We build packaging and assembly machines whose belt and screw axes start and stop several times a second, some of them vertical.
We need an industrial servo motor with a holding brake and an encoder, to run on the drives already in our cabinets.

1. Volume: 4,000 motors a year.
2. Rating: 1.8 kW at 5,000 rpm, 4.18 N m continuous at standstill, 11.1 N m peak.
3. Drive: 400/460 V three-phase, up to 5 A rms continuously and 19 A crest in peaks. It reads 1,024 sine/cosine periods a turn, with absolute position within one turn.
4. Rotor inertia, brake parts included: at most 1.8 kg cm².
5. Brake: holds 4.18 N m with the power off, releases on 24 V DC at no more than 0.6 A, and lets the held shaft turn by no more than 45 angular minutes.
6. Mounting: pilot 80 j6, up to 3 mm high; four M6 screws on a 100 mm circle, tightened from the motor's side. Shaft 16 j6 x 40 mm with a 5 x 5 x 25 mm key and an M5 thread in its end.
7. Shaft load: 430 N radial at mid-length at 5,000 rpm, with 20,000 h of bearing life.
8. Space: motors stand in a row at 100 mm centres. Height at most 145 mm. Depth behind the mounting face at most 255 mm, our cable plugs not counted. Mass at most 6.5 kg.
9. Cables: our M23 plugs, 9-way for power and brake, 17-way for feedback. Fitters must be able to lead them toward the shaft end or to the rear, and to change this on site.
10. Environment: air up to 40 °C, dust, IP50. Some users will add a standard rotary shaft seal from the front without opening the motor.
11. Protection: a normally closed contact, isolated from the winding, must open before any phase overheats.
12. Service: the encoder can be changed with the motor still bolted to the machine.

---

**Torque against inertia**

The inertia limit decides the rotor, so I start there. At a given shear stress in the air gap, torque goes with D²L and inertia with D⁴L. For a fixed torque, inertia therefore rises with D². A rotor of 38 mm over a 76.3 mm stack needs 4.18 / (2·π·0.019²·0.0763) = 24 kPa at standstill. Its active part has π/32 · 7,600 · 0.0763 · 0.038⁴ = 1.19 kg cm². A 50 mm rotor could be 44 mm long, but would have 2.1 kg cm² before I add a shaft end. A 32 mm rotor would need 108 mm of stack. With the rest unchanged, that pushes rear-facing cable outlets to 260 mm behind the mounting face, and the limit is 255. So 38 mm it is.

The magnets are three neodymium rings, each 25.4 mm long, glued on a 31.5 mm core that is one piece with the C45 shaft. At 5,000 rpm their hoop stress is ρv² = 7,500 · 9.95² = 0.74 MPa, so they hold themselves against speed; the hot core's push on them is to be worked out; a 0.25 mm aramid wrap keeps in any chip. The gap over the wrap is 0.5 mm. Brass rings at both ends locate the magnets and give metal to drill for balance. The rotor is magnetised after gluing, with eight poles and 5 degrees of stagger against cogging.

The stator has twelve teeth with one coil each, four coils in series per phase, in star. Forty-five turns of 0.71 mm wire give 0.95 N m per ampere rms, so standstill torque takes 4.4 A. At full speed the line voltage is 0.95 · 524 / √3 = 287 V. The slot has room for 55 turns, but that would raise it to 351 V and leave little of a 400 V supply. A phase has 1.5 ohm, so the copper loses 3 · 4.4² · 1.5 = 87 W cold, at 11 A/mm². That is dense, so thermally conductive epoxy fills the slots and buries the coil ends.

The core is 218 sheets of 0.35 mm M270-35A. At 870,000 sheets a year they are stamped. The end insulators are moulded in glass-filled PPS; slot liners and wedges are cut from extruded PPSU.

**A tube with bolts running past it**

The M6 screws are tightened from behind the flange, so each corner needs a channel for screw head and key. A die-cast tube drawn from one end at 1.5 degrees would gain 8.4 mm of bore over 160 mm. An extrusion has the channels, the screw ribs and the bore along its whole length for nothing more than a saw cut, so the housing is 6063-T6, bored to 80 mm. The thinnest wall, at a channel, is 3.0 mm.

The stack is 80.1 mm outside and the housing is shrunk on hot. A rise of 70 K takes 80 · 11e-6 · 70 = 0.06 mm of the 0.10 mm interference. Two 4 mm pins in a notch set the stack's angle and carry the torque should the grip slacken.

The front flange and rear housing carry pockets, bosses and windows, so both are die cast in A380, then turned on their spigots and drilled. A bearing seat in plain aluminium would open about 0.025 mm more than a 47 mm bearing over 60 K. Each casting therefore holds a steel ring, bored after casting in the same chucking as the pilot or spigot.

**Bearings**

The bearing centres are 159 mm apart and the load acts 34 mm ahead of the front one. That one carries 430 · 193/159 = 522 N, the rear one 92 N. A 6303 at 13.5 kN gives (13,500/522)³ million turns, or about 58,000 h. A 6203 would give only about 20,000 h, and its 40 mm seat leaves no shoulder that a 38.5 mm rotor could pass. With the 6303 the shoulder's bore is 41 mm, and the rotor goes in from the front. The 6303 is held both ways; the 6202 behind slides under an 88 N wave spring and takes up heat growth.

Bending at the front retaining-ring groove, 16.2 mm across, is 430 · 27 / 417 = 28 MPa. Peak torque presses the key at 1,390 / (1.7 · 25) = 33 MPa.

**The brake, and getting wires past it**

Six springs of 55 N clamp a friction disc between a moving armature and a fixed plate. Two faces at 24.7 mm radius hold 2 · 330 · 0.0247 · 0.4 = 6.5 N m, and 4.6 N m if friction falls to 0.28. A single face would hold 2.3 N m then, which is too little. Ground spacers set the air gap to 0.2 mm at most. The disc slides on a splined hub: 0.06 mm of play at 15 mm radius is 14 minutes, and 0.1 mm between armature and spacers at 31.25 mm is 11, so 25 before tolerances.

The brake sits between stator and rear bearing, in the way of the winding's leads. Loose tails would have to be fished through the bearing wall as the rear end closes. Instead, two moulded guides stand on the connection board and carry plugs through notches in the brake; a third plug rides on the brake. All three enter windows in the wall with 0.4 mm around them, and sockets are pushed on from the encoder's room.

From there the leads rise into two bought M23 elbows that swivel 180 degrees. They stand side by side, 42 mm apart, within the motor's width. The earth lead has its own screw in the rear housing. Three thermostats in series, rated 150 °C, lie on one coil of each phase, with reinforced insulation and no copper on the winding's board.

**Building and opening it**

The wound stator is shrunk in and potted; the flange goes on, then the rotor. The rear end, brake already inside, slides on with the brake released so that the disc finds its hub. Rear bearing, spring and cap follow, then connectors, sockets, encoder and cover.

The encoder seats in a taper in the shaft, on one screw. A thin steel tether stops its body, with slots for setting the angle. Four cover screws open the way to it.

**Check against the brief**

1. Volume: the processes suit 4,000 a year; not costed.
2. Speed: not shown until the winding's own drop is worked out and added to the 287 V, within the drive's output on 400 V. Continuous torque: 4.4 A cold and an estimated 4.8 A with the magnets at 90 °C, too near the drive's 5 A to call met: under 0.84 N m per ampere hot, it needs more turns. The winding temperature in 40 °C air is to be tested, at standstill and at full speed; at 1.8 kW I estimate 130 °C.
3. Peak: 19 A crest is 13.4 A rms, or 12.8 N m before saturation and hot magnets. Hot magnets leave 11.7; what saturation takes must be worked out, and 11.1 N m tested. The encoder has the drive's periods and absolute turn; its protocol and supply must be agreed with the buyer.
4. Inertia: met, 1.6 of 1.8 kg cm² with shaft ends, rings, hub and disc.
5. Brake: holding met down to a friction of 0.26; the lining is to be tested. Current met, 0.5 of 0.6 A. Play is 25 of 45 minutes before tolerances; the hub's key slot could add 15 (0.045 mm at 10 mm), so it needs a P9 fit. Release is to be tested. The gap has no adjustment: at 0.3 mm of worn gap I estimate 370 N of pull against about 330 N of spring, so that is the wear limit.
6. Mounting: pilot (2.8 mm high), screw circle, key and end thread met. Pilot and shaft still need j6 on their drawings. The shaft stands out 40 mm, but is 16 mm thick only over its outer 36.2 mm; behind that it steps up to the 17 mm seal land, so a hub bored 16 mm stops 3.8 mm short of the mounting face. That misses the 40 mm asked: before release the land must end at that face, with the seal's seat, the front bearing and all behind them 3.8 mm further back, for which the depth limit leaves room. The model doesn't have this change yet: its land still ends 3.8 mm in front of that face. The connector pad reaches across the upper two screw axes 160 mm behind the flange, so those screws take an L-key, not a long straight driver.
7. Bearings: fatigue life met, 58,000 h against 20,000; grease life when hot is to be tested.
8. Space: met. 89.8 mm over the labels, 130 of 145 mm high, 213.5 mm deep, or 229 of 255 mm with the outlets to the rear. Mass 5.6 of 6.5 kg.
9. Cables: met. An outlet swings about 63 mm from the motor's centreline, so in a row it is turned before plugging.
10. IP50: to be tested. O-rings and a gasket close the body. A 17 x 47 x 7 seal has its seat, but the shaft key must come out to fit it, and at 4.5 m/s the land must be hardened, which the model lacks.
11. Protection: one switch per phase; response to be tested. At 13.4 A rms the copper gains about 9 K a second, 3 s from 150 °C to class H's limit; a slower switch must be rated lower.
12. Encoder: met, though its angle must be set again with the rotor locked by direct current, and for that the brake must be released and the shaft free of its load. Changing the brake means taking the whole rear end off.

design.py (build123d, millimetres) builds the pieces and their assembly, and ends with product, the parts list, where each made piece names the folder of its shop programs. Its other words: bodies: what moves as one, the first standing still; joins: how the copies of a body hold; joints: a tree, each at 0 in the pose drawn; after: joints that move first; holds_by: the pair that keeps a setting, or hand, or load; stops: copies that meet at the end of a range; springs: their two ends; cables: drawn only; order: each copy with the way it comes from, and how far; show: about six seconds of the product at work; stands: false if it is held, hung or bolted down; mounted: what a wall, door or bench holds; carries: the load of its use; yearly: how many are made in a year; spec: the ratings, loads, sizes and flows of such a product; drives: what moves each axis; tools: tool points with their payload. Part 1 of 3:

FILE: design.py
"""Low-inertia AC servo motor, frame 100: 1.8 kW, 5000 rpm, 4.18 N m, with 24 V holding brake and sine/cosine encoder.

Each piece is built with its z along the motor's axis, toward the shaft's tip, and its y up.
A station (_AT) is a distance along that axis from the mounting face. Angles run from the far side over the top.
"""
import functools
import math

from build123d import *


# ---- Mounting face and shaft end: IEC 60072 flange FF100, shaft 16 x 40, key DIN 6885
FRAME = 89.4
HALF = FRAME / 2
FLANGE_T, FLANGE_CORNER = 10, 5
PILOT_D, PILOT_H = 80, 2.8
MOUNT_PCD, MOUNT_D = 100, 7
SHAFT_D, SHAFT_OUT = 16, 40
KEY_W, KEY_L, KEYWAY_DEPTH = 5, 25, 3
KEYWAY_AT, KEY_AT, KEYWAY_W = 7.5, 15, KEY_W - 0.03  # P9: the keys are pressed in
KEY_LEAN = 20
SEAL_LEAD_L = 1  # the land for the optional seal, DIN 3760 17 x 47 x 7, ends flush with the pilot in this lead-in
TIP_THREAD, TIP_THREAD_L, TIP_DRILL_L, TIP_CENTRE_D = 5, 12.5, 16, 6.4

# ---- Housing
HOUSING_L = 160
RIB = 27.5  # a corner channel's walls, from the axis
CHANNEL_R = 43
GROOVE_FROM, GROOVE_ROOT, GROOVE_TO, GROOVE_DEPTH = 9.5, 15.2, 19, 3.1
EXTRUDED_BORE, SEAT_D, REAR_SEAT_L = 78.6, 80, 7
TIE_R = 46.5
FRONT_TIES = (30, 120, 210, 300)
REAR_TIES = (30, 150, 240, 300)
FRONT_PIN, REAR_PIN = 150, 60
TIE_THREAD_L, TIE_DRILL_L = 11, 14
PIN_D, PIN_L, PIN_SEAT, PIN_SUNK, PIN_HOLE, PIN_HOLE_L = 3, 10, 2.98, 6, 3.1, 4.5
STATOR_PIN_D, STATOR_PIN_L, STATOR_PIN_SEAT, STATOR_PIN_R = 4, 6, 3.98, 38.5  # two pins in the belly clock the stator and take its torque
STATOR_PIN_ANGLE, STATOR_PINS = 270, (-42, -100)
LABEL_L, LABEL_H, LABEL_R, LABEL_T, LABEL_AT = 35, 18, 3.5, 0.2, -141.5

# ---- Die castings
STOCK, DRAFT = 0.5, 1.5  # left for machining; degrees
SPIGOT_D, SPIGOT_L = SEAT_D - 0.04, 6
CORD, GLAND_D, GLAND_W, GLAND_FROM = 1.5, 77.6, 2.1, 2  # O-ring on each spigot
POCKET_DEPTH, POCKET_IN, POCKET_OUT, POCKET_FLARE = 6, 42, 28, 14.5  # open screw pockets in the flange
HUB_D, WEB_AT, RECESS_D, FLANGE_RIBS, FLANGE_RIB_W = 59.5, -1.5, 74, 8, 2.4
FACE_POCKET_D, FACE_POCKET_RIM, FACE_POCKET_FROM, MOUNT_BOSS_D = 81.6, 2.2, 9, 11.6  # cored pockets in the mounting face
BAND, REAR_L = 3.5, 34.5
PAD_HALF, PAD_H, LEDGE = 35.7, 43.8, 18.5
WEDGE_AT = 14
LOBE_CORE, LOBE_CORE_D, LOBE_CORE_L = (38.9, -21.6), 5.6, 26  # cored holes in the lower lobes
WALL_T, ROOM_R, ROOM_HALF, ROOM_TOP, ROOM_DRAFT = 4.5, 37, 32.3, 38.2, 1.2
BOSS_D, LOBE_D = 48, 7.5
EARTH_R, EARTH_ANGLE, EARTH_POST_D, EARTH_WASHER_T, LUG_T, LUG_RISE = 31.5, 190, 8.6, 0.5, 0.8, 60
COVER_R, COVER_HALF, COVER_T = 41, 34.7, 1.8
DOME_R, DOME_H = 31.5, 8.2
COVER_SCREW_R, COVER_SCREWS = 37, (60, 120, 222, 318)
COVER_BOSS_D, COVER_RIB_W, COVER_THREAD_L, COVER_DRILL_L = 8, 3.2, 6.6, 8  # blind holes
GASKET_T, GASKET_FITTED = 1, 0.8

# ---- Bearings, as (bore, outside, width, inner ring's outside), and their cast-in steel rings
FRONT_BEARING, REAR_BEARING = (17, 47, 14, 26), (15, 35, 11, 21.4)
FRONT_BEARING_AT = -21
FRONT_RING_D, FRONT_RING_AT, FRONT_RING_L, FRONT_RING_BORE = 53, -23, 25.5, 41
REAR_RING_D, REAR_RING_L, REAR_RING_SUNK, REAR_RING_BORE = 41, 16, 0.25, 35.02
RING_STOCK = 0.4  # a side: the seats are bored after casting
ANCHOR_W, ANCHOR_DEPTH = 4, 0.8
BORE_CLIP = (49.5, 1.75, 1.85)  # DIN 472 47: groove diameter, thickness, groove width
FRONT_CLIP = (16.2, 1, 1.1)  # DIN 471 17
HUB_CLIP = (17, 1.2, 1.3)  # DIN 471 18
WAVE_H, WAVE_DRAWN, WAVE_T, WAVE_OD, WAVE_ID, WAVES = 2, 2.3, 0.42, 34.4, 28, 3  # it stands 4.1 free and gives 88 N
CAP_D, CAP_BORE, CAP_T, CAP_SCREW_R, CAP_SCREWS = 60, 27, 2.5, 25, (30, 150, 270)
CAP_THREAD_L, CAP_DRILL_L = 7.5, 9.5

# ---- Stator: 12 teeth, 45 turns of 0.71 wire on each, four coils to a phase, in star: 1.5 ohm, 0.95 N m an ampere, 290 V at full speed
STACK_AT, SHEETS, SHEET_T = -34, 218, 0.35  # insulated sheets of non-oriented silicon steel
STACK_L = SHEETS * SHEET_T
STATOR_D, STATOR_BORE = SEAT_D + 0.1, 39.5  # shrink fit; the hot motor takes 0.06 of it
TEETH, TOOTH_W, TOOTH_TIP, TOOTH_NECK, TOOTH_ROOT = 12, 6, 20.7, 22, 35
PITCH = 360 / TEETH
SLOT_OPENING, SLOT_R, NEEDLE_LANE = 2.4, 0.6, 2.2  # the coils leave the winding needle a lane down each slot; beside it there is room for 55 turns
STACK_NOTCH_W, STACK_NOTCH_R = STATOR_PIN_D + 0.05, STATOR_PIN_R - 0.3
PEG_R, PEG_D, PEG_L, PEG_HOLE, PEGS = 37, 1.9, 2.4, 2.2, (90, 210, 330)
LINER_T, LINER_OUT, LINER_LIP_FROM = 0.5, 2.5, 0.4  # a liner stands out of both ends of the stack, and laps the saddles
LINER_L = STACK_L + 2 * LINER_OUT
WEDGE_BACK, WEDGE_FIN_T, SLOT_PLAY = 22.2, 0.8, 0.05
INSULATOR_D, INSULATOR_H, INSULATOR_WALL, GATE_W, GATE_FROM = 76.6, 12.5, TOOTH_ROOT + 0.1, 6, 3
SADDLE_R, CHEEK_T, CHEEK_H, CHEEK_GAP = 1.5, 1.3, 7, 0.3
SADDLE_H = LINER_OUT + SADDLE_R
COIL_FROM, COIL_TO = 22.5, 34.4
WIRE_D, COIL_LEAD, WIRE_HOLE, LEAD_HOLE = 0.71, (31, 5.5), 1, 1.4
POTTING_BORE, FRONT_POTTING_AT, POTTING_COVER = 40.5, -24, 2  # the resin buries the board and all its joints
BOARD_D, BOARD_BORE, BOARD_T, BOARD_NOTCH_R, BOARD_NOTCH_DEPTH = 78, 44, 1.6, 5, 1.2
PHASE_PAD_R, PHASE_PAD_STEP = 36.2, 7.6
PHASE_TEETH = (6, 5, 4)  # the first coil of U, V and W
THERMOSTAT_TEETH = (0, 1, 2)  # one switch lies on a coil of each phase
THERMOSTAT_R, THERMOSTAT_L, THERMOSTAT_W, THERMOSTAT_H = 28.8, 10, 6, 3
THERMOSTAT_LINK_R, THERMOSTAT_LEAD_R, THERMOSTAT_LEAD_D, THERMOSTAT_HOLE = 26.5, 31.5, 2.6, 3

# ---- Lead plugs, 4.2 pitch. Two ride on stiff guides from the stator, one on the brake; each passes a window in the bearing wall
PHASE_LEAD_D, SMALL_LEAD_D = 2, 1.2
PHASE_WAY, THERMOSTAT_WAY, BRAKE_WAY = PITCH * PHASE_TEETH[1], PITCH * THERMOSTAT_TEETH[1], 270
WINDOWS = {PHASE_WAY: 3, THERMOSTAT_WAY: 2, BRAKE_WAY: 2}  # angle: contacts
WAY_R, WAY_PITCH, WINDOW_PLAY = 32.5, 4.2, 0.4
LEAD_PLUG_AT, LEAD_PLUG_L, LEAD_PLUG_T, SOCKET_L, SOCKET_NOSE = -172.5, 18, 5.2, 7, 5
GUIDE_L, GUIDE_W, GUIDE_T, GUIDE_WALL, GUIDE_TO = 38.5, 15.6, 1, 1.2, 38.2
GUIDE_FLOOR = WAY_R - LEAD_PLUG_T / 2
GUIDE_BACK = GUIDE_FLOOR - GUIDE_T

# ---- Rotor: three magnet rings, 0.5 clear of the stator. They are magnetised on the shaft, with 8 poles and 5 degrees of stagger
CORE_D, SHOULDER_D, TAIL_D = 31.5, 22, 14.5
ROWS, MAGNET_OD, MAGNET_L, GLUE = 3, 38, 25.4, 0.05
BALANCE_D, BALANCE_L, BALANCE_EDGE = 34.5, 4, 0.6  # brass rings locate the magnets, and are drilled to balance the rotor to G2.5
WRAP_T = 0.25
HUB_SEAT_D, HUB_KEY_L = 18, 12
TAIL_AT, TAPER_D, TAPER_L, TAPER = -183, 9.25, 8, 1 / 3  # the encoder's 1:3 taper
TAIL_THREAD_L, TAIL_DRILL_L = 19, 22

# At 130 C and 21.6 V the coil pulls 630 N across the widest new gap of 0.2, and 370 N across the wear limit of 0.3.
BRAKE_D, BRAKE_L, BRAKE_BORE = 72, 22, 21
BRAKE_PILOT_L, BRAKE_RELIEF_D, BRAKE_RELIEF_L = 2, 28, 1  # the floating bearing has 1.5 of room, and its inner ring a relief
BRAKE_GROOVE, BRAKE_GROOVE_DEPTH = (37.5, 54), 16.5
BRAKE_R = 31.25
BRAKE_SCREWS, BRAKE_SPRINGS = (90, 210, 330), 6
NOTCH_W, NOTCH_FLOOR, NOTCH_R = 20, GUIDE_BACK - 0.4, 3.2  # the brake slides over the lead guides
BRAKE_NOTCHES = {PHASE_WAY: NOTCH_FLOOR, THERMOSTAT_WAY: NOTCH_FLOOR, BRAKE_WAY: GUIDE_FLOOR}  # angle: floor
BRAKE_LEAD_D, BRAKE_LEAD_Z, BRAKE_SLEEVE_BORE, BRAKE_SLEEVE_L = 4.5, 16, 3.5, 2.8
LEAD_SLIT_W, LEAD_SLIT_DEPTH = 3, 4.5  # the coil's leads come down this slit into their hole, and the sleeve is pushed over them
SPACER_THREAD_L, SPACER_DRILL_L, BRAKE_THREAD_L, BRAKE_DRILL_L = 8.5, 11, 9, 11.5
AIR_GAP, ARMATURE_T, ARMATURE_BORE, ARMATURE_HOLE = 0.2, 5.8, 22, 5.5  # the spacers are ground in graded sets; the set is gauged to leave a gap of 0.16 to 0.2
DISC_D, DISC_T, DISC_FACE_BORE, DISC_RELIEF, DISC_STOCK = 56, 4, 42, 0.4, 0.3
COLLAR_D, COLLAR_FROM, COLLAR_TO, DISC_RECESS_D, DISC_PILOT_D = 38.5, 2.4, 9, 33.4, 27.4
PLATE_T, PLATE_BORE = 2.8, 40.5
SPACER_D, SPACER_BORE, SPACER_L = ARMATURE_HOLE - 0.1, 3.2, AIR_GAP + ARMATURE_T + DISC_T
SPRING_WIRE, SPRING_D, SPRING_COILS, SPRING_FREE, SPRING_POCKET, SPRING_POCKET_L = 1, 6, 9, 21.3, 6.3, 15
SPLINE_MODULE, SPLINE_TEETH, SPLINE_ANGLE, SPLINE_PLAY = 1, 30, 20, 0.06  # involute spline between hub and disc
SPLINE_D = SPLINE_MODULE * SPLINE_TEETH
HUB_L, HUB_OD, HUB_EDGE, HUB_KEYWAY = 14, SPLINE_D + 2 * SPLINE_MODULE, 0.6, 11.3

# ---- Encoder and its tether
ENCODER_D, ENCODER_L, ENCODER_SHAFT_D, ENCODER_SCREW_AT, ENCODER_HOLE_R = 44, 21, 12, -197, 15
ENCODER_PAD_D, ENCODER_PAD_H = 5, 1.2  # the tether touches the encoder on two pads only: its ring gives 1 each way, at about 15 N/mm
PLUG_ANGLE, PLUG_AT, PLUG_W, PLUG_T, PLUG_L, PLUG_OUT, PLUG_PITCH = 55, -191, 11.5, 3.6, 6, 2, 1.25
TETHER_T, TETHER_STEP, TETHER_BEND_R = 0.3, 3.7, 1.2
TETHER_D, TETHER_BORE, TETHER_EAR_D, TETHER_W, TETHER_WEB, TETHER_END, TETHER_SCREW_R, TETHER_TRIM = 33.5, 26.5, 6.5, 11, 18.5, 30, 26, 5

# ---- M23 x 1 angled rotatable receptacles; heights from the pad, lengths from the swivel's axis
SWIVEL_AT, SWIVEL_SIDE = -188, 21
FOOT_W, FOOT_T, FOOT_H, FOOT_HOLES, FOOT_BORE = 26, 5, 9.5, 19.8, 16
FOOT_THREAD_L, FOOT_DRILL_L = 3.7, 4.4  # blind, since they lie outside the foot's seal
LEAD_WAY_D, LEAD_WAY_L = 15, 17
FOOT_SEAL, SLEEVE_BORE, SLEEVE_L = 18, 11, 5
NECK_D, NECK_H = 23.3, 11.5
ELBOW_D, ELBOW_BORE, ELBOW_AXIS, ELBOW_BACK, ELBOW_FRONT, SPINE_W = 26, 19.6, 27, 14.3, 22.5, 7
MOUTH, THREAD_D, THREAD_FROM, POWER_THREADS, FEEDBACK_THREADS = 41, 23, 27, 8, 12
INSERT_FROM, INSERT_TO, CONTACT_FROM, CONTACT_TO = 16.5, 29, 14, 39
SPINE_MARKS, SPINE_MARK_D = (0, 18), 4
SEAM = [(-16, 10.5), (-10, 4.5), (-6, 4.5), (14, -15.5)]  # the joint between elbow and hood

CLEAR = {2.5: 2.9, 3: 3.4, 4: 4.5}  # clearance holes
COARSE = {2.5: 0.45, 3: 0.5, 4: 0.7, 5: 0.8}  # thread pitches

# ---- Stations that follow
STACK_END = STACK_AT - STACK_L
BOARD_AT = STACK_END - INSULATOR_H
REAR_POTTING_L = INSULATOR_H + BOARD_T + POTTING_COVER
REAR_AT = -FLANGE_T - HOUSING_L
COVER_AT = REAR_AT - REAR_L - GASKET_FITTED
BRAKE_AT = REAR_AT + SPIGOT_L
ARMATURE_AT = BRAKE_AT + BRAKE_L + AIR_GAP
DISC_AT = ARMATURE_AT + ARMATURE_T
PLATE_AT = DISC_AT + DISC_T
HUB_AT = DISC_AT + 2
FLOOR = SPIGOT_L - WALL_T  # in the rear housing, from its joint face
REAR_RING_FROM = SPIGOT_L - REAR_RING_SUNK - REAR_RING_L
BOSS_TOP = REAR_RING_FROM - REAR_RING_SUNK
REAR_BEARING_AT = REAR_AT + BOSS_TOP + WAVE_H
CAP_AT = REAR_AT + BOSS_TOP - CAP_T
ENCODER_AT = CAP_AT - TETHER_STEP - TETHER_T
FRONT_CLIP_AT = FRONT_BEARING_AT + FRONT_BEARING[2]
ON_FLOOR = (Align.CENTER, Align.CENTER, Align.MIN)
HANGING = (Align.CENTER, Align.CENTER, Align.MAX)


def polar(radius, angle):
    return radius * math.cos(math.radians(angle)), radius * math.sin(math.radians(angle))


def ring_of(radius, angles, z=0):
    return [(*polar(radius, angle), z) for angle in angles]


def turned(point, angle):
    cos, sin = polar(1, angle)
    return (point[0] * cos - point[1] * sin, point[0] * sin + point[1] * cos, *point[2:])


def both_sides(corners):
    return corners + [(-x, *rest) for x, *rest in reversed(corners)]


def outline(corners, plane=Plane.XY):
    """A face from corners (x, y) or (x, y, corner radius)."""
    with BuildSketch(plane) as sketch:
        with BuildLine():
            FilletPolyline([c[:2] for c in corners], radius=[c[2] if len(c) > 2 else 0 for c in corners], close=True)
        make_face()
    face = sketch.sketch.face()
    return face if face.normal_at().dot(plane.z_dir) > 0 else -face


def section(corners):
    """The half section of a round piece, from corners (diameter, z) or (diameter, z, corner radius)."""
    return outline([(d / 2, *rest) for d, *rest in corners], Plane.XZ)


def bush(outside, bore, start, end, edge):
    """The corners of a ring with all four edges broken."""
    return [(bore + 2 * edge, start), (outside - 2 * edge, start), (outside, start + edge), (outside, end - edge),
            (outside - 2 * edge, end), (bore + 2 * edge, end), (bore, end - edge), (bore, start + edge)]


def drilled(diameter, depth):
    """A blind hole down from z = 0, with the drill's point."""
    return [(0, 0), (diameter, 0), (diameter, -depth), (0, -depth - 0.18 * diameter)]


def tapped(size, thread, depth):
    """A tapped blind hole down from z = 0."""
    core = size - COARSE[size]
    return [(0, 0), (size, 0), (size, -thread), (core, -thread), *drilled(core, depth)[2:]]


def cored(diameter, depth):
    """A cast blind hole down from z = 0."""
    return [(0, 0), (diameter, 0), (diameter - lean(depth), -depth, 1), (0, -depth)]


def hole_shape(corners):
    with BuildPart() as hole:
        revolve(section(corners), Axis.Z)
    return hole.part


def radial(radius, angle, z=0):
    """A place whose z points away from the axis."""
    return Rot(0, 0, angle) * Pos(radius, 0, z) * Rot(0, 90, 0)


def flipped(points):
    return [Pos(*p) * Rot(180, 0, 0) for p in points]


def lean(depth, degrees=DRAFT):
    """What a drafted diameter gains over a depth."""
    return 2 * depth * math.tan(math.radians(degrees))


# ======================================================================== housings

def housing_corners():
    flat = CHANNEL_R * math.sqrt(2) - RIB
    upper = [(HALF, GROOVE_FROM, 1), (HALF - GROOVE_DEPTH, GROOVE_ROOT, 1), (HALF, GROOVE_TO, 0.8), (HALF, RIB, 1), (flat, RIB, 3), (RIB, flat, 3), (RIB, HALF, 2.5)]
    return both_sides([(x, -y, r) for x, y, r in reversed(upper)] + upper)


STATOR_STOP = STACK_END + FLANGE_T
HOUSING_FRONT_BORE = [(SEAT_D + 1, 0), (SEAT_D, -1), (SEAT_D, STATOR_STOP), (EXTRUDED_BORE, STATOR_STOP)]
HOUSING_REAR_BORE = [(SEAT_D + 1, -HOUSING_L), (SEAT_D, 1 - HOUSING_L), (SEAT_D, REAR_SEAT_L - HOUSING_L), (EXTRUDED_BORE, REAR_SEAT_L + 0.7 - HOUSING_L)]


def make_housing():
    tie_hole, pin_hole = hole_shape(tapped(4, TIE_THREAD_L, TIE_DRILL_L)), hole_shape(drilled(PIN_SEAT, PIN_SUNK + 1))
    with BuildPart() as housing:
        extrude(outline(housing_corners()), -HOUSING_L)
        revolve(section([(0, 0), *HOUSING_FRONT_BORE, *HOUSING_REAR_BORE[::-1], (0, -HOUSING_L)]), Axis.Z, mode=Mode.SUBTRACT)
        with Locations(*ring_of(TIE_R, FRONT_TIES), *flipped(ring_of(TIE_R, REAR_TIES, -HOUSING_L))):
            add(tie_hole, mode=Mode.SUBTRACT)
        with Locations(*ring_of(TIE_R, [FRONT_PIN]), *flipped(ring_of(TIE_R, [REAR_PIN], -HOUSING_L))):
            add(pin_hole, mode=Mode.SUBTRACT)
        with Locations(*[radial(STATOR_PIN_R, STATOR_PIN_ANGLE, at + FLANGE_T) for at in STATOR_PINS]):
            Cylinder(STATOR_PIN_SEAT / 2, HALF, align=ON_FLOOR, mode=Mode.SUBTRACT)
    return housing.part


def spigot(face, way):
    """The turned outside of a spigot with its O-ring gland, from the joint face outward."""
    steps = [(SPIGOT_D, 0), (SPIGOT_D, GLAND_FROM), (GLAND_D, GLAND_FROM), (GLAND_D, GLAND_FROM + GLAND_W), (SPIGOT_D, GLAND_FROM + GLAND_W),
             (SPIGOT_D, SPIGOT_L - 0.5), (SPIGOT_D - 1, SPIGOT_L)]
    return [(d, face + way * z) for d, z in steps]


def ring_outside(diameter, length):
    """The outside of a cast-in bearing ring, with the groove that anchors it."""
    groove, root = (length - ANCHOR_W) / 2, diameter - 2 * ANCHOR_DEPTH
    return [(diameter, 0), (diameter, groove), (root, groove), (root, groove + ANCHOR_W), (diameter, groove + ANCHOR_W), (diameter, length)]


FRONT_RING_SEAT = FRONT_BEARING_AT - FRONT_RING_AT
FRONT_RING_GROOVE = FRONT_CLIP_AT - FRONT_RING_AT
PILOT = [(PILOT_D - 1, PILOT_H), (PILOT_D, PILOT_H - 0.5), (PILOT_D, 0)]


FRONT_RING_ROUGH = [(FRONT_BEARING[1] - 2 * RING_STOCK, FRONT_RING_L), (FRONT_BEARING[1] - 2 * RING_STOCK, FRONT_RING_SEAT + RING_STOCK), (FRONT_RING_BORE, FRONT_RING_SEAT + RING_STOCK)]
FRONT_RING_FINISHED = [(FRONT_BEARING[1] + 1, FRONT_RING_L), (FRONT_BEARING[1], FRONT_RING_L - 0.5), (FRONT_BEARING[1], FRONT_RING_SEAT), (FRONT_RING_BORE, FRONT_RING_SEAT)]
REAR_RING_ROUGH = [(REAR_RING_BORE - 2 * RING_STOCK, REAR_RING_L), (REAR_RING_BORE - 2 * RING_STOCK, 0.5 + RING_STOCK)]
REAR_RING_FINISHED = [(REAR_RING_BORE + 0.6, REAR_RING_L), (REAR_RING_BORE, REAR_RING_L - 0.3), (REAR_RING_BORE, 0.5)]


def make_front_ring(rough=False):
    groove_d, _, groove_w = BORE_CLIP
    with BuildPart() as ring:
        revolve(section([*ring_outside(FRONT_RING_D, FRONT_RING_L), *(FRONT_RING_ROUGH if rough else FRONT_RING_FINISHED), (FRONT_RING_BORE, 0)]), Axis.Z)
        if not rough:
            with Locations((0, 0, FRONT_RING_GROOVE)):
                Cylinder(groove_d / 2, groove_w, align=ON_FLOOR, mode=Mode.SUBTRACT)
    return ring.part


def make_rear_ring(rough=False):
    with BuildPart() as ring:
        revolve(section([*ring_outside(REAR_RING_D, REAR_RING_L), *(REAR_RING_ROUGH if rough else REAR_RING_FINISHED), (REAR_RING_BORE + 1, 0)]), Axis.Z)
    return ring.part


def face_pockets():
    """Pockets that thin the flange's corners, between pilot, mounting holes and rim."""
    rim = HALF - FACE_POCKET_RIM
    with BuildSketch() as pocket:
        Polygon((0, 0), polar(MOUNT_PCD / 2, 39), polar(MOUNT_PCD / 2, 45), (MOUNT_PCD / math.sqrt(2) - rim, rim), (0, rim), align=None)
        Circle(FACE_POCKET_D / 2, mode=Mode.SUBTRACT)
        with Locations(polar(MOUNT_PCD / 2, 45)):
            Circle(MOUNT_BOSS_D / 2, mode=Mode.SUBTRACT)
        Rectangle(2 * FACE_POCKET_FROM, FRAME, align=(Align.CENTER, Align.MIN), mode=Mode.SUBTRACT)
        fillet([v for v in pocket.vertices() if is_corner(v, pocket.edges())], 0.8)
    with BuildSketch(Plane.XY.offset(STOCK)) as pockets:
        with PolarLocations(0, 4):
            add(pocket.sketch)
    return pockets.sketch


def make_front_flange(as_cast=False):
    back, front, end = -FLANGE_T - STOCK, PILOT_H + STOCK, -FLANGE_T - SPIGOT_L
    corner = [(HALF, HALF - FLANGE_CORNER, 2), (HALF - FLANGE_CORNER, HALF, 2)]
    pocket = [(HALF + 2, POCKET_FLARE - 1.5), (HALF + 2, POCKET_OUT), (polar(POCKET_IN, 30)[0] - 0.5, POCKET_OUT, 4.2), (polar(POCKET_IN, 30)[0] - 0.5, POCKET_FLARE + 5.5, 4.2)]
    with BuildPart() as flange:
        extrude(outline([turned(c, a) for a in range(0, 360, 90) for c in corner], Plane.XY.offset(back)), STOCK - back, taper=DRAFT)
        for angle in FRONT_TIES:
            extrude(outline([turned(c, angle - 30) for c in pocket], Plane.XY.offset(STOCK)), -STOCK - POCKET_DEPTH, taper=DRAFT, mode=Mode.SUBTRACT)
        revolve(section([(0, front), (PILOT_D + 0.8, front), (PILOT_D + 1.1, STOCK), (SPIGOT_D + 1.2, back), (SPIGOT_D + 0.8, end - STOCK), (0, end - STOCK)]), Axis.Z)
        extrude(face_pockets(), -STOCK - POCKET_DEPTH, taper=2 * DRAFT, mode=Mode.SUBTRACT)
        # hub round the bearing ring, a cored recess, and ribs across it
        revolve(section([(0, end), (HUB_D + lean(end - FRONT_RING_AT), end), (HUB_D, FRONT_RING_AT, 1), (0, FRONT_RING_AT)]), Axis.Z)
        revolve(section([(HUB_D + lean(end - 1 - FRONT_RING_AT), end - 1), (RECESS_D + lean(WEB_AT - end + 1), end - 1), (RECESS_D, WEB_AT, 1.5),
                         (HUB_D + lean(WEB_AT - FRONT_RING_AT), WEB_AT, 1.5)]), Axis.Z, mode=Mode.SUBTRACT)
        with BuildSketch(Plane.XY.offset(WEB_AT + 1)):
            with PolarLocations((HUB_D + RECESS_D) / 4, FLANGE_RIBS):
                Rectangle((RECESS_D - HUB_D) / 2 + 3, FLANGE_RIB_W + 0.6)
        extrude(amount=back - WEB_AT - 2, taper=DRAFT)
        ring = [(d, FRONT_RING_AT + z) for d, z in ring_outside(FRONT_RING_D, FRONT_RING_L)]
        revolve(section([(0, FRONT_RING_AT), *ring, (FRONT_RING_D + 0.4, front), (0, front)]), Axis.Z, mode=Mode.SUBTRACT)
        with BuildSketch(Plane.XY.offset(STOCK)):
            with PolarLocations(MOUNT_PCD / 2, 4, 45):
                Circle(MOUNT_D / 2 - 0.3)
        extrude(amount=back - STOCK, taper=DRAFT, mode=Mode.SUBTRACT)
        if as_cast:
            return flange.part
        beyond = 1.5 * FRAME
        revolve(section([(0, PILOT_H), *PILOT, (beyond, 0), (beyond, front), (0, front)]), Axis.Z, mode=Mode.SUBTRACT)
        revolve(section([(beyond, -FLANGE_T), *spigot(-FLANGE_T, -1), (RECESS_D - 2, end), (RECESS_D - 2, end - 1), (beyond, end - 1)]), Axis.Z, mode=Mode.SUBTRACT)
        with PolarLocations(MOUNT_PCD / 2, 4, 45):
            Hole(MOUNT_D / 2)
        with Locations(*ring_of(TIE_R, FRONT_TIES)):
            Hole(CLEAR[4] / 2)
        with Locations(*ring_of(TIE_R, [FRONT_PIN])):
            Hole(PIN_HOLE / 2)
    return flange.part


def rear_band_corners():
    side, rib, belly, flat = HALF - 0.1, RIB - 0.2, HALF - 0.5, CHANNEL_R * math.sqrt(2) - RIB + 0.1
    return both_sides([(rib, -belly, 2.5), (rib, -flat, 3), (flat, -rib, 3), (side, -rib, 1), (side, rib, 1), (PAD_HALF + 0.2, rib, 1.5), (PAD_HALF + 0.2, HALF + 0.1, 0.8)])


def rear_body_corners(side, belly, lobe, inset):
    """A section of the rear housing: channels for the four screws, the lower corner channels and the connector pad."""
    screw_x, screw_y = polar(TIE_R, 300)
    floor, flat = -screw_y - 4.4 - inset, CHANNEL_R * math.sqrt(2) - 0.5 - 1.4 * inset
    return both_sides([(screw_x - 4.4 - inset, -belly, 1.5), (screw_x - 4.4 - inset, -floor, 3.8), (flat - floor, -floor, 3), (flat - lobe, -lobe, 4), (side, -lobe, 1.5),
                       (side, LEDGE - inset, 0.8), (PAD_HALF - inset, LEDGE - inset, 4.5), (PAD_HALF - inset, HALF - 0.1 - inset, 0.6)])


def rear_room(z, shoulders):
    """The encoder room's section at z: round, with bosses for the cover screws; it widens under the connectors."""
    inset = lean(z + REAR_L, ROOM_DRAFT) / 2 + (0 if shoulders else 0.1)
    with BuildSketch(Plane.XY.offset(z)) as room:
        Circle(ROOM_R - inset)
        if shoulders:
            Rectangle(2 * (ROOM_HALF - inset), ROOM_TOP - inset, align=(Align.CENTER, Align.MIN))
            with Locations(*ring_of(COVER_SCREW_R, COVER_SCREWS[:2])):
                Rectangle(COVER_RIB_W + 2 * inset, ROOM_TOP, align=(Align.CENTER, Align.MIN), mode=Mode.SUBTRACT)
        else:
            with PolarLocations(EARTH_R + 1, 1, EARTH_ANGLE):
                Circle(EARTH_POST_D / 2 + inset, mode=Mode.SUBTRACT)
        with Locations(*[Rot(0, 0, angle) * Pos(COVER_SCREW_R, 0) * Rot(0, 0, 90 - angle if shoulders and angle < 180 else 0) for angle in COVER_SCREWS]):
            Circle(COVER_BOSS_D / 2 + inset, mode=Mode.SUBTRACT)
        fillet([v for v in room.vertices() if is_corner(v, room.edges())], 0.8)
    return room.sketch


def is_corner(vertex, edges):
    ways = [e.tangent_at(end) for e in edges for end in (0, 1) if (e.position_at(end) - vertex.center()).length < 1e-4]
    return len(ways) == 2 and abs(ways[0].dot(ways[1])) < 0.999


def foot_screws():
    """The connector feet's screws, as (across, station)."""
    return [(side + a * FOOT_HOLES / 2, SWIVEL_AT + b * FOOT_HOLES / 2) for side in (-SWIVEL_SIDE, SWIVEL_SIDE) for a, b in ((-1, -1), (-1, 1), (1, 1), (1, -1))]


def plug_width(contacts):
    return contacts * WAY_PITCH + 0.4


def window(angle, contacts):
    depth = WALL_T + STOCK + 1
    room = 2 * WINDOW_PLAY + lean(WALL_T + 1)
    with BuildPart() as way:
        with BuildSketch(Plane.XY.offset(FLOOR - 1)), PolarLocations(WAY_R, 1, angle):
            RectangleRounded(LEAD_PLUG_T + room, plug_width(contacts) + room, 1.5)
        extrude(amount=depth, taper=DRAFT)
    return way.part


def make_rear_housing(as_cast=False):
    back, front = -REAR_L - STOCK, SPIGOT_L + STOCK
    with BuildPart() as rear:
        extrude(outline(rear_band_corners(), Plane.XY.offset(STOCK)), -STOCK - BAND, taper=DRAFT)
        loft([outline(rear_body_corners(44.3, 43.2, 27, 0), Plane.XY.offset(-BAND)), outline(rear_body_corners(42.2, 41.6, 25.2, 0.5), Plane.XY.offset(back))], ruled=True)
        for side in (1, -1):  # the housing's grooves run out in the taper
            for high in (WEDGE_AT, -WEDGE_AT):
                loft([outline([(side * root, high), (side * (root + 2), high - 4.2), (side * (root + 2), high + 4.2)], Plane.XY.offset(z))
                      for root, z in ((43.1, STOCK), (42.4, back))], ruled=True, mode=Mode.SUBTRACT)
        revolve(section([(0, STOCK), (SPIGOT_D + 1.2, STOCK), (SPIGOT_D + 0.8, front), (0, front)]), Axis.Z)
        # encoder room, bearing boss and lead ways
        loft([rear_room(back, True), rear_room(-BAND, True)], ruled=True, mode=Mode.SUBTRACT)
        loft([rear_room(-BAND, False), rear_room(FLOOR, False)], ruled=True, mode=Mode.SUBTRACT)
        with BuildSketch(Plane.XY.offset(FLOOR)) as boss:
            Circle(BOSS_D / 2 + 0.4)
            with Locations(*ring_of(CAP_SCREW_R, CAP_SCREWS)):
                Circle(LOBE_D / 2 + 0.4)
            fillet([v for v in boss.vertices() if is_corner(v, boss.edges())], 1)
        extrude(amount=BOSS_TOP - STOCK - FLOOR, taper=DRAFT)
        fillet(rear.faces().filter_by(Plane.XY).sort_by(lambda face: abs(face.center().Z - FLOOR))[0].edges(), 0.6)
        for angle, contacts in WINDOWS.items():
            add(window(angle, contacts), mode=Mode.SUBTRACT)
        with Locations(*[(side * LOBE_CORE[0], LOBE_CORE[1], STOCK) for side in (1, -1)]):
            add(hole_shape(cored(LOBE_CORE_D, LOBE_CORE_L)), mode=Mode.SUBTRACT)
        with Locations(*flipped(ring_of(COVER_SCREW_R, COVER_SCREWS, back) + ring_of(EARTH_R, [EARTH_ANGLE], -BAND))):
            add(hole_shape(cored(3.1, COVER_DRILL_L)), mode=Mode.SUBTRACT)
        ring = [(d, REAR_RING_FROM + z) for d, z in ring_outside(REAR_RING_D, REAR_RING_L)]
        revolve(section([(0, BOSS_TOP - STOCK), (REAR_RING_D + 0.4, BOSS_TOP - STOCK), *ring, (REAR_RING_D + 0.4, front), (0, front)]), Axis.Z, mode=Mode.SUBTRACT)
        if as_cast:
            return rear.part
        beyond = 1.5 * FRAME
        revolve(section([(beyond, 0), *spigot(0, 1), (0, SPIGOT_L), (0, front), (beyond, front)]), Axis.Z, mode=Mode.SUBTRACT)
        split(bisect_by=Plane.XY.offset(-REAR_L), keep=Keep.TOP)
        with Locations((0, 0, BOSS_TOP)):
            Cylinder(CAP_D / 2, 2 * STOCK, align=HANGING, mode=Mode.SUBTRACT)
        with Locations((0, PAD_H, -BAND)):
            Box(FRAME, 2, REAR_L, align=(Align.CENTER, Align.MIN, Align.MAX), mode=Mode.SUBTRACT)
        with Locations(*[Pos(side, PAD_H, SWIVEL_AT - REAR_AT) * Rot(-90, 0, 0) for side in (-SWIVEL_SIDE, SWIVEL_SIDE)]):
            Cylinder(LEAD_WAY_D / 2, LEAD_WAY_L, align=HANGING, mode=Mode.SUBTRACT)
        with Locations(*[Pos(x, PAD_H, z - REAR_AT) * Rot(-90, 0, 0) for x, z in foot_screws()]):
            add(hole_shape(tapped(2.5, FOOT_THREAD_L, FOOT_DRILL_L)), mode=Mode.SUBTRACT)
        with Locations(*ring_of(TIE_R, REAR_TIES)):
            Cylinder(CLEAR[4] / 2, BAND, align=HANGING, mode=Mode.SUBTRACT)
        with Locations(*ring_of(TIE_R, [REAR_PIN])):
            add(hole_shape(drilled(PIN_HOLE, PIN_HOLE_L)), mode=Mode.SUBTRACT)
        with Locations(*ring_of(BRAKE_R, BRAKE_SCREWS, SPIGOT_L)):
            Cylinder(CLEAR[4] / 2, WALL_T, align=HANGING, mode=Mode.SUBTRACT)
        with Locations(*ring_of(EARTH_R, [EARTH_ANGLE], SPIGOT_L)):
            Cylinder(2, SPIGOT_L + BAND, align=HANGING, mode=Mode.SUBTRACT)
        with Locations(*flipped(ring_of(CAP_SCREW_R, CAP_SCREWS, BOSS_TOP))):
            add(hole_shape(tapped(3, CAP_THREAD_L, CAP_DRILL_L)), mode=Mode.SUBTRACT)
        with Locations(*flipped(ring_of(COVER_SCREW_R, COVER_SCREWS, -REAR_L))):
            add(hole_shape(tapped(4, COVER_THREAD_L, COVER_DRILL_L)), mode=Mode.SUBTRACT)
    return rear.part


def cover_outline():
    with BuildSketch() as plate:
        Circle(COVER_R)
        with Locations((0, (COVER_R + 0.3) / 2)):
            RectangleRounded(2 * COVER_HALF, COVER_R + 0.3, 4)
        fillet([v for v in plate.vertices() if is_corner(v, plate.edges())], 5)
    return plate.sketch


def dome(radius, height):
    """Half section of the cover's dome: a low crown on a round shoulder."""
    with BuildSketch(Plane.XZ) as half:
        with BuildLine():
            crown = TangentArc((0, -height), (radius - 2, 2.4 - height), tangent=(1, 0))
            Polyline(crown @ 1, (radius + 1, 0), (0, 0), crown @ 0)
        make_face()
        fillet(half.vertices().sort_by(Axis.X)[-2], height - 2)
    return half.sketch


def make_rear_cover():
    with BuildPart() as cover:
        extrude(cover_outline(), -COVER_T, taper=3)
        revolve(dome(DOME_R, DOME_H), Axis.Z)
        fillet(cover.faces().filter_by(Plane.XY).sort_by(Axis.Z)[0].inner_wires().edges(), 1)
        revolve(dome(DOME_R - COVER_T - 0.3, DOME_H - COVER_T), Axis.Z, mode=Mode.SUBTRACT)
        with Locations(*ring_of(COVER_SCREW_R, COVER_SCREWS)):
            Hole(CLEAR[4] / 2)
    return cover.part


def make_cover_gasket():
    with BuildPart() as gasket:
        extrude(cover_outline(), GASKET_T)
        extrude(rear_room(-REAR_L, True).moved(Pos(0, 0, REAR_L)), GASKET_T, mode=Mode.SUBTRACT)
        with BuildSketch():
            with Locations(*ring_of(COVER_SCREW_R, COVER_SCREWS)):
                Circle(CLEAR[4] / 2 + 3.1)
            add(cover_outline(), mode=Mode.INTERSECT)
        extrude(amount=GASKET_T)
        with BuildSketch():
            for angle in COVER_SCREWS:  # holes at the top, open notches where the rim is narrow
                with Locations(polar(COVER_SCREW_R + (0 if angle < 180 else 3), angle)):
                    Circle(CLEAR[4] / 2) if angle < 180 else SlotCenterToCenter(6, CLEAR[4], angle)
        extrude(amount=GASKET_T, mode=Mode.SUBTRACT)
    return gasket.part


def make_bearing_cap():
    with BuildPart() as cap:
        Cylinder(CAP_D / 2, CAP_T, align=ON_FLOOR)
        Hole(CAP_BORE / 2)
        with Locations(*ring_of(CAP_SCREW_R, CAP_SCREWS)):
            Hole(CLEAR[3] / 2)
        with PolarLocations(TETHER_SCREW_R, 2):
            Hole(2.5 / 2)
    return cap.part


def make_label():
    with BuildPart() as label:
        with BuildSketch():
            RectangleRounded(LABEL_L, LABEL_H, LABEL_R)
        extrude(amount=LABEL_T)
    return label.part


# ======================================================================== stator

def slot_side(inset=0):
    """One side of the slot that lies along x, from the tooth's tip to the slot's bottom; inset moves it off the iron."""
    half = math.radians(PITCH / 2)
    tip, neck = Vector(TOOTH_TIP, SLOT_OPENING / 2), Vector(*turned((TOOTH_NECK, -TOOTH_W / 2), PITCH / 2))
    flank, shoulder = Vector(math.cos(half), math.sin(half)), (neck - tip).normalized()
    off = Vector(shoulder.Y, -shoulder.X) * inset
    side = Vector(*turned((TOOTH_ROOT - inset, -TOOTH_W / 2 - inset), PITCH / 2))
    corner = Axis(tip + off, shoulder).intersect(Axis(side, flank))
    return [(p.X, p.Y) for p in (tip + off, corner, side, Vector((TOOTH_ROOT - inset) / math.cos(half), 0))]


def slot_corners():
    tip, neck, root, bottom = slot_side()
    side = [(STATOR_BORE / 2 - 1.5, SLOT_OPENING / 2, 0.3), (*tip, 0.3), (*neck, SLOT_R), (*root, SLOT_R)]
    return side + [(*bottom, SLOT_R)] + [(x, -y, r) for x, y, r in reversed(side)]


def stack_notch():
    side = [(STACK_NOTCH_R, STACK_NOTCH_W / 2, 0.3), (STATOR_D / 2 + 1, STACK_NOTCH_W / 2, 0.3)]
    return [turned(corner, STATOR_PIN_ANGLE) for corner in side + [(x, -y, r) for x, y, r in reversed(side)]]


def make_lamination():
    with BuildPart() as lamination:
        with BuildSketch():
            Circle(STATOR_D / 2)
            Circle(STATOR_BORE / 2, mode=Mode.SUBTRACT)
            with PolarLocations(0, TEETH, PITCH / 2):
                add(outline(slot_corners()), mode=Mode.SUBTRACT)
            with Locations(*ring_of(PEG_R, PEGS)):
                Circle(PEG_HOLE / 2, mode=Mode.SUBTRACT)
            add(outline(stack_notch()), mode=Mode.SUBTRACT)
        extrude(amount=SHEET_T)
    return lamination.part


def along_shoulder(inset, distance):
    tip, neck, _, _ = slot_side(inset)
    point = Vector(tip) + (Vector(neck) - Vector(tip)).normalized() * distance
    return point.X, point.Y


def liner_path(inset):
    """The slot liner's corners on one of its faces. Its lips cover the backs of the tooth tips."""
    _, neck, root, bottom = slot_side(inset)
    side = [(*along_shoulder(inset, LINER_LIP_FROM), 0), (*neck, SLOT_R - inset), (*root, SLOT_R - inset)]
    return side + [(*bottom, SLOT_R - inset)] + [(x, -y, r) for x, y, r in reversed(side)]


def make_slot_liner():
    with BuildPart() as liner:
        extrude(outline(liner_path(0) + liner_path(LINER_T)[::-1]), LINER_L)
    return liner.part


def make_slot_wedge():
    """Its head shuts the slot behind the liner's lips; its fin stands in the needle's lane and parts the two phases."""
    inset = LINER_T + SLOT_PLAY
    lip, neck, end = along_shoulder(inset, LINER_LIP_FROM), along_shoulder(inset, 1.6), slot_side(inset)[3][0] - 0.3
    side = [lip, neck, (WEDGE_BACK, neck[1]), (WEDGE_BACK, WEDGE_FIN_T / 2, 0.4), (end, WEDGE_FIN_T / 2, 0.3)]
    with BuildPart() as wedge:
        extrude(outline(side + [(x, -y, *r) for x, y, *r in reversed(side)]), LINER_L)
    return wedge.part


@functools.cache
def make_end_insulator():
    half = TOOTH_W / 2 - SLOT_PLAY
    with BuildPart() as saddle:  # it stands between two liners, and the coil is wound over it; the cheek keeps the wire out of the bore
        extrude(outline([(-half, 0), (half, 0), (half, SADDLE_H, SADDLE_R), (-half, SADDLE_H, SADDLE_R)], Plane.YZ.offset(TOOTH_NECK)), INSULATOR_WALL + 0.6 - TOOTH_NECK)
        with BuildSketch():
            with Locations((COIL_FROM - CHEEK_GAP - CHEEK_T / 2, 0)):
                RectangleRounded(CHEEK_T, 2 * half - 0.1, 0.4)
        extrude(amount=CHEEK_H, taper=1)
    with BuildPart() as gate:  # lets the resin through to the housing
        extrude(outline(both_sides([(GATE_W / 2, GATE_FROM, 1), (GATE_W / 2 + 0.3, INSULATOR_H + 1)]), Plane.YZ.offset(INSULATOR_WALL - 1)), 6)
    with BuildPart() as insulator:  # its wall covers the yoke up to the liners
        revolve(section([(0, 0), (INSULATOR_D, 0), (INSULATOR_D - 0.4, INSULATOR_H), (0, INSULATOR_H)]), Axis.Z)
        with BuildSketch(Plane.XY.offset(INSULATOR_H)):
            RegularPolygon(INSULATOR_WALL + lean(INSULATOR_H, 1) / 2, TEETH, major_radius=False, rotation=PITCH / 2)
        extrude(amount=-INSULATOR_H, taper=1, mode=Mode.SUBTRACT)
        with PolarLocations(0, TEETH, PITCH / 2):
            add(gate.part, mode=Mode.SUBTRACT)
        with PolarLocations(0, TEETH):
            add(saddle.part)
        with Locations(*ring_of(PEG_R, PEGS, -PEG_L), *ring_of(PEG_R, PEGS, INSULATOR_H)):
            Cylinder(PEG_D / 2, PEG_L, align=ON_FLOOR)
    return insulator.part


def coil_build(at):
    """A coil's thickness at a distance from the axis: it fills its half of each slot, up to the needle's lane."""
    half = math.radians(PITCH / 2)
    return at * math.tan(half) - NEEDLE_LANE / 2 / math.cos(half) - TOOTH_W / 2 - LINER_T


def coil_section(at, build):
    with BuildSketch(Plane.YZ.offset(at)) as turn:
        RectangleRounded(TOOTH_W + 2 * (LINER_T + build), STACK_L + 2 * (SADDLE_H + build), SADDLE_R + build)
    return turn.sketch


@functools.cache
def make_coil(with_eye=True):
    with BuildPart() as coil:
        loft([coil_section(at, coil_build(at)) for at in (COIL_FROM, COIL_TO)], ruled=True)
        if with_eye:
            extrude(coil_section(COIL_FROM, 0), COIL_TO - COIL_FROM, mode=Mode.SUBTRACT)
        with Locations(*[(COIL_LEAD[0], side * COIL_LEAD[1], -STACK_L / 2) for side in (1, -1)]):
            Cylinder(WIRE_D / 2, INSULATOR_H + BOARD_T + 0.8, align=HANGING)
    return coil.part

@functools.cache
def make_thermostat():
    """Three sleeved switches in series, each flat on a coil's end, with their link and their twin lead; z = 0 is the stack's rear face."""
    def coil_end(at):
        return -SADDLE_H - coil_build(at)

    span = PITCH * (THERMOSTAT_TEETH[-1] - THERMOSTAT_TEETH[0])
    with BuildPart() as thermostat:
        with Locations(*[Rot(0, 0, PITCH * tooth) * Pos(THERMOSTAT_R, 0, coil_end(THERMOSTAT_R)) * Rot(0, PITCH / 2, 0) for tooth in THERMOSTAT_TEETH]):
            Box(THERMOSTAT_L, THERMOSTAT_W, THERMOSTAT_H, align=HANGING)
        with BuildSketch(Plane.XZ.rotated((0, 0, PITCH * THERMOSTAT_TEETH[0]))), Locations((THERMOSTAT_LINK_R, coil_end(THERMOSTAT_LINK_R) - THERMOSTAT_H / 2)):
            Circle(SMALL_LEAD_D * 0.8)
        revolve(axis=Axis.Z, revolution_arc=span)
        start = coil_end(THERMOSTAT_LEAD_R) - THERMOSTAT_H / 2
        with Locations((*polar(THERMOSTAT_LEAD_R, THERMOSTAT_WAY), start)):
            Cylinder(THERMOSTAT_LEAD_D / 2, REAR_POTTING_L + 1 + start, align=HANGING)
    return thermostat.part


def phase_pads():
    return [PHASE_WAY + k * PHASE_PAD_STEP for k in (1, 0, -1)]


def board_outline():
    """The notch lets the board pass the stator's pins."""
    with BuildSketch() as board:
        Circle(BOARD_D / 2)
        Circle(BOARD_BORE / 2, mode=Mode.SUBTRACT)
        with PolarLocations(BOARD_D / 2 - BOARD_NOTCH_DEPTH + BOARD_NOTCH_R, 1, STATOR_PIN_ANGLE):
            Circle(BOARD_NOTCH_R, mode=Mode.SUBTRACT)
    return board.sketch


def make_connection_board():
    with BuildPart() as board:
        extrude(board_outline(), BOARD_T)
        with Locations(*[turned((COIL_LEAD[0], side * COIL_LEAD[1]), PITCH * tooth) for tooth in range(TEETH) for side in (1, -1)]):
            Hole(WIRE_HOLE / 2)
        with Locations(*ring_of(PEG_R, PEGS)):
            Hole(PEG_HOLE / 2)
        with Locations(*ring_of(PHASE_PAD_R, phase_pads())):
            Hole(LEAD_HOLE / 2)
        with Locations(polar(THERMOSTAT_LEAD_R, THERMOSTAT_WAY)):
            Hole(THERMOSTAT_HOLE / 2)
    return board.part


@functools.cache
def make_lead_guide():
    """A channel that carries a plug, and keeps its leads against the housing, clear of the brake. Its z points away from the axis."""
    half, height = GUIDE_W / 2 - GUIDE_WALL, GUIDE_TO - GUIDE_BACK
    with BuildPart() as guide:
        with BuildSketch():
            Rectangle(GUIDE_L, GUIDE_W, align=(Align.MIN, Align.CENTER))
        extrude(amount=height, taper=0.5)
        extrude(outline(both_sides([(half, GUIDE_T, 0.4), (half + lean(height, 1) / 2, height + GUIDE_T)]), Plane.YZ), GUIDE_L, mode=Mode.SUBTRACT)
    return guide.part


def socket_nose(contacts):
    """Two cut corners key it."""
    half, wide = LEAD_PLUG_T / 2 - 0.9, plug_width(contacts) / 2 - 0.9
    return outline([(-half, -wide), (half - 1, -wide), (half, 1 - wide), (half, wide - 1), (half - 1, wide), (-half, wide)])


def make_lead_plug(contacts):
    with BuildPart() as plug:
        with BuildSketch():
            RectangleRounded(LEAD_PLUG_T, plug_width(contacts), 1)
        extrude(amount=LEAD_PLUG_L)
        chamfer(plug.faces().sort_by(Axis.Z)[0].edges(), 0.5)  # finds its window
        extrude(socket_nose(contacts), SOCKET_NOSE, mode=Mode.SUBTRACT)
    return plug.part


def make_lead_socket(contacts):
    with BuildPart() as socket:
        with BuildSketch():
            RectangleRounded(LEAD_PLUG_T - 0.6, plug_width(contacts), 1)
        extrude(amount=-SOCKET_L)
        extrude(socket_nose(contacts), SOCKET_NOSE)
    return socket.part


def make_potting(rear):
    """The resin round the coil ends, from the stack's face outward. What fills the slots is left out"""
    height, bore = (REAR_POTTING_L, EXTRUDED_BORE) if rear else (FRONT_POTTING_AT - STACK_AT, SEAT_D)
    facing = Rot(0, 180, 0) if rear else Rot(0, 0, 0)
    insulator, coil, thermostat, guide, board = make_end_insulator(), make_coil(False), make_thermostat(), make_lead_guide(), board_outline()
    with BuildPart() as potting:
        revolve(section([(POTTING_BORE, LINER_OUT), (2 * PEG_R, LINER_OUT), (2 * PEG_R, 0), (bore, 0), (bore, height), (POTTING_BORE, height)]), Axis.Z)
        add(insulator, mode=Mode.SUBTRACT)
        with Locations(*[facing * Rot(0, 0, PITCH * tooth) * Pos(0, 0, STACK_L / 2 if rear else -STACK_L / 2) for tooth in range(TEETH)]):
            add(coil, mode=Mode.SUBTRACT)
        if rear:
            extrude(board.moved(Pos(0, 0, INSULATOR_H)), BOARD_T, mode=Mode.SUBTRACT)
            with Locations(facing):
                add(thermostat, mode=Mode.SUBTRACT)
            with Locations(*[facing * radial(GUIDE_BACK, angle, -INSULATOR_H - BOARD_T) for angle in (PHASE_WAY, THERMOSTAT_WAY)]):
                add(guide, mode=Mode.SUBTRACT)
            with Locations(*[facing * Pos(*pad) for pad in ring_of(PHASE_PAD_R, phase_pads(), -INSULATOR_H - BOARD_T)]):
                Cylinder(PHASE_LEAD_D / 2, POTTING_COVER, align=HANGING, mode=Mode.SUBTRACT)
    return potting.part


# ======================================================================== rotor

FRONT_JOURNAL, REAR_JOURNAL, HUB_JOURNAL, BALANCE_SEAT = FRONT_BEARING[0] + 0.01, REAR_BEARING[0] + 0.01, HUB_SEAT_D - 0.02, SHOULDER_D + 0.04
REAR_SHOULDER_AT = REAR_BEARING_AT + REAR_BEARING[2]
HUB_KEY_AT = HUB_AT + (HUB_L - HUB_KEY_L) / 2
SHAFT_FRONT = [(SHAFT_D - 1.6, SHAFT_OUT), (SHAFT_D, SHAFT_OUT - 0.8), (SHAFT_D, PILOT_H + SEAL_LEAD_L), (FRONT_JOURNAL, PILOT_H), (FRONT_JOURNAL, FRONT_BEARING_AT),
               (SHOULDER_D - 0.6, FRONT_BEARING_AT), (BALANCE_SEAT, FRONT_BEARING_AT - 0.5), (BALANCE_SEAT, STACK_AT, 0.5), (CORE_D - 1, STACK_AT), (CORE_D, STACK_AT - 0.5)]
SHAFT_REAR = [(TAIL_D - 1, TAIL_AT), (TAIL_D, TAIL_AT + 0.5), (TAIL_D, REAR_BEARING_AT - 1), (REAR_JOURNAL, REAR_BEARING_AT), (REAR_JOURNAL, REAR_SHOULDER_AT),
              (HUB_JOURNAL - 0.6, REAR_SHOULDER_AT), (HUB_JOURNAL, REAR_SHOULDER_AT + 0.5), (HUB_JOURNAL, HUB_AT + HUB_L), (SHOULDER_D - 0.6, HUB_AT + HUB_L),
              (BALANCE_SEAT, HUB_AT + HUB_L + 0.5), (BALANCE_SEAT, STACK_END, 0.5), (CORE_D - 1, STACK_END), (CORE_D, STACK_END + 0.5)]
TAPER_BORE = [(TAPER_D, TAIL_AT), (TAPER_D - (TAPER_L + 1) * TAPER, TAIL_AT + TAPER_L + 1)]
CLIP_GROOVES = [(FRONT_CLIP[0], FRONT_CLIP_AT, FRONT_CLIP[2]), (HUB_CLIP[0], HUB_AT - HUB_CLIP[2], HUB_CLIP[2])]  # diameter, station, width


def make_shaft():
    with BuildPart() as shaft:
        revolve(section([(0, SHAFT_OUT), *SHAFT_FRONT, *SHAFT_REAR[::-1], *TAPER_BORE, (0, TAPER_BORE[1][1])]), Axis.Z)
        for root, at, width in CLIP_GROOVES:
            revolve(section([(root, at), (SHOULDER_D, at), (SHOULDER_D, at + width), (root, at + width)]), Axis.Z, mode=Mode.SUBTRACT)
        with Locations((0, 0, SHAFT_OUT)):
            add(hole_shape(tapped(TIP_THREAD, TIP_THREAD_L, TIP_DRILL_L)), mode=Mode.SUBTRACT)
            Cone(0, TIP_CENTRE_D / 2, TIP_CENTRE_D / 2 / math.tan(math.radians(30)), align=HANGING, mode=Mode.SUBTRACT)
        with Locations(*flipped([(0, 0, TAIL_AT)])):
            add(hole_shape(tapped(4, TAIL_THREAD_L, TAIL_DRILL_L)), mode=Mode.SUBTRACT)
        for diameter, start, end in ((SHAFT_D, KEYWAY_AT, SHAFT_OUT + KEY_W), (HUB_SEAT_D, HUB_KEY_AT, HUB_KEY_AT + HUB_KEY_L)):
            with BuildSketch(Plane.ZX.offset(diameter / 2 - KEYWAY_DEPTH)):
                with Locations(((start + end) / 2, 0)):
                    SlotOverall(end - start, KEYWAY_W)
            extrude(amount=KEY_W, mode=Mode.SUBTRACT)
    return shaft.part


def make_key(length, round_ends):
    with BuildPart() as key:
        with BuildSketch(Plane.ZX):
            with Locations((length / 2, 0)):
                SlotOverall(length, KEY_W) if round_ends else Rectangle(length, KEY_W)
        extrude(amount=KEY_W)
        chamfer(key.faces().sort_by(Axis.Y)[-1].edges(), 0.3)
    return key.part


def make_magnet():
    with BuildPart() as magnet:
        revolve(section(bush(MAGNET_OD, CORE_D + 2 * GLUE, 0, MAGNET_L, 0.2)), Axis.Z)
    return magnet.part


def make_balance_ring():
    with BuildPart() as ring:
        revolve(section(bush(BALANCE_D, SHOULDER_D, 0, BALANCE_L, BALANCE_EDGE)), Axis.Z)
    return ring.part


def make_tube(outside, bore, length):
    with BuildPart() as tube:
        Cylinder(outside / 2, length, align=ON_FLOOR)
        Hole(bore / 2)
    return tube.part


def make_bearing_ring(bearing, outer):
    bore, outside, width, land = bearing
    with BuildPart() as ring:
        if outer:  # with its balls, cage and shields
            race = outside - (land - bore)
            revolve(section([(land + 0.6, 0.3), (race, 0.3), (race, 0), (outside - 1.2, 0), (outside, 0.6), (outside, width - 0.6), (outside - 1.2, width),
                             (race, width), (race, width - 0.3), (land + 0.6, width - 0.3)]), Axis.Z)
        else:
            revolve(section([(bore + 1.2, 0), (land, 0), (land, width), (bore + 1.2, width), (bore, width - 0.6), (bore, 0.6)]), Axis.Z)
        with Locations((0, 0, width / 2)):  # the row of balls runs in the inner ring's groove
            Torus((bore + outside) / 4, 0.15 * (outside - bore) + (0 if outer else 0.05), mode=Mode.ADD if outer else Mode.SUBTRACT)
    return ring.part


def make_circlip(clip, band, lug, inside):
    """A retaining ring as it sits in its groove: DIN 472 in a bore, DIN 471 on a shaft."""
    groove, thickness, _ = clip
    way, gap = -1 if inside else 1, groove / 7
    with BuildPart() as circlip:
        with BuildSketch():
            with Locations((0, way * band / 4)):
                Circle(groove / 2 + way * 0.75 * band)
            Circle(groove / 2, mode=Mode.ADD if inside else Mode.SUBTRACT)
            if inside:
                with Locations((0, way * band / 4)):
                    Circle(groove / 2 - 0.75 * band, mode=Mode.SUBTRACT)
            eyes = [polar(groove / 2 + way * (lug / 2 + 0.1), 270 + side * math.degrees((gap + lug) / groove)) for side in (1, -1)]
            with Locations(*eyes):
                Circle(lug / 2)
                Circle(lug / 4.5, mode=Mode.SUBTRACT)
            with Locations((0, -groove / 2)):
                Rectangle(gap, 3 * lug, mode=Mode.SUBTRACT)
        extrude(amount=thickness)
    return circlip.part


def make_wave_spring():
    rise = (WAVE_DRAWN - WAVE_T) / 2
    with BuildPart() as spring:
        edges = [Edge.make_spline([(*polar(d / 2, a), rise * (1 + math.cos(math.radians(WAVES * a)))) for a in range(0, 360, 15)], periodic=True) for d in (WAVE_ID, WAVE_OD)]
        add(Solid.extrude(Face.make_surface_from_curves(*edges), (0, 0, WAVE_T)))
    return spring.part


def make_o_ring(bore):
    with BuildPart() as ring:
        Torus((bore + CORD) / 2, CORD / 2)
    return ring.part


# ======================================================================== brake

BRAKE_PILOT_D = REAR_BEARING[1] - 0.02
BRAKE_BACK = [(BRAKE_PILOT_D - 0.6, -BRAKE_PILOT_L), (BRAKE_PILOT_D, 0.3 - BRAKE_PILOT_L), (BRAKE_PILOT_D, 0), (BRAKE_D - 1, 0), (BRAKE_D, 0.5)]
BRAKE_RELIEF = [(BRAKE_RELIEF_D, -BRAKE_PILOT_L), (BRAKE_RELIEF_D - 2 * BRAKE_RELIEF_L, BRAKE_RELIEF_L - BRAKE_PILOT_L), (BRAKE_BORE, BRAKE_RELIEF_L - BRAKE_PILOT_L)]


def notch_corners(angle, floor):
    beyond = BRAKE_D / 2 + 5
    return [turned(c, angle) for c in ((beyond, NOTCH_W / 2), (floor, NOTCH_W / 2, NOTCH_R), (floor, -NOTCH_W / 2, NOTCH_R), (beyond, -NOTCH_W / 2))]


def notched_ring(bore):
    """The outline of armature and plate."""
    with BuildSketch() as ring:
        Circle(BRAKE_D / 2)
        Circle(bore / 2, mode=Mode.SUBTRACT)
        for angle in BRAKE_NOTCHES:
            add(outline(notch_corners(angle, NOTCH_FLOOR)), mode=Mode.SUBTRACT)
    return ring.sketch
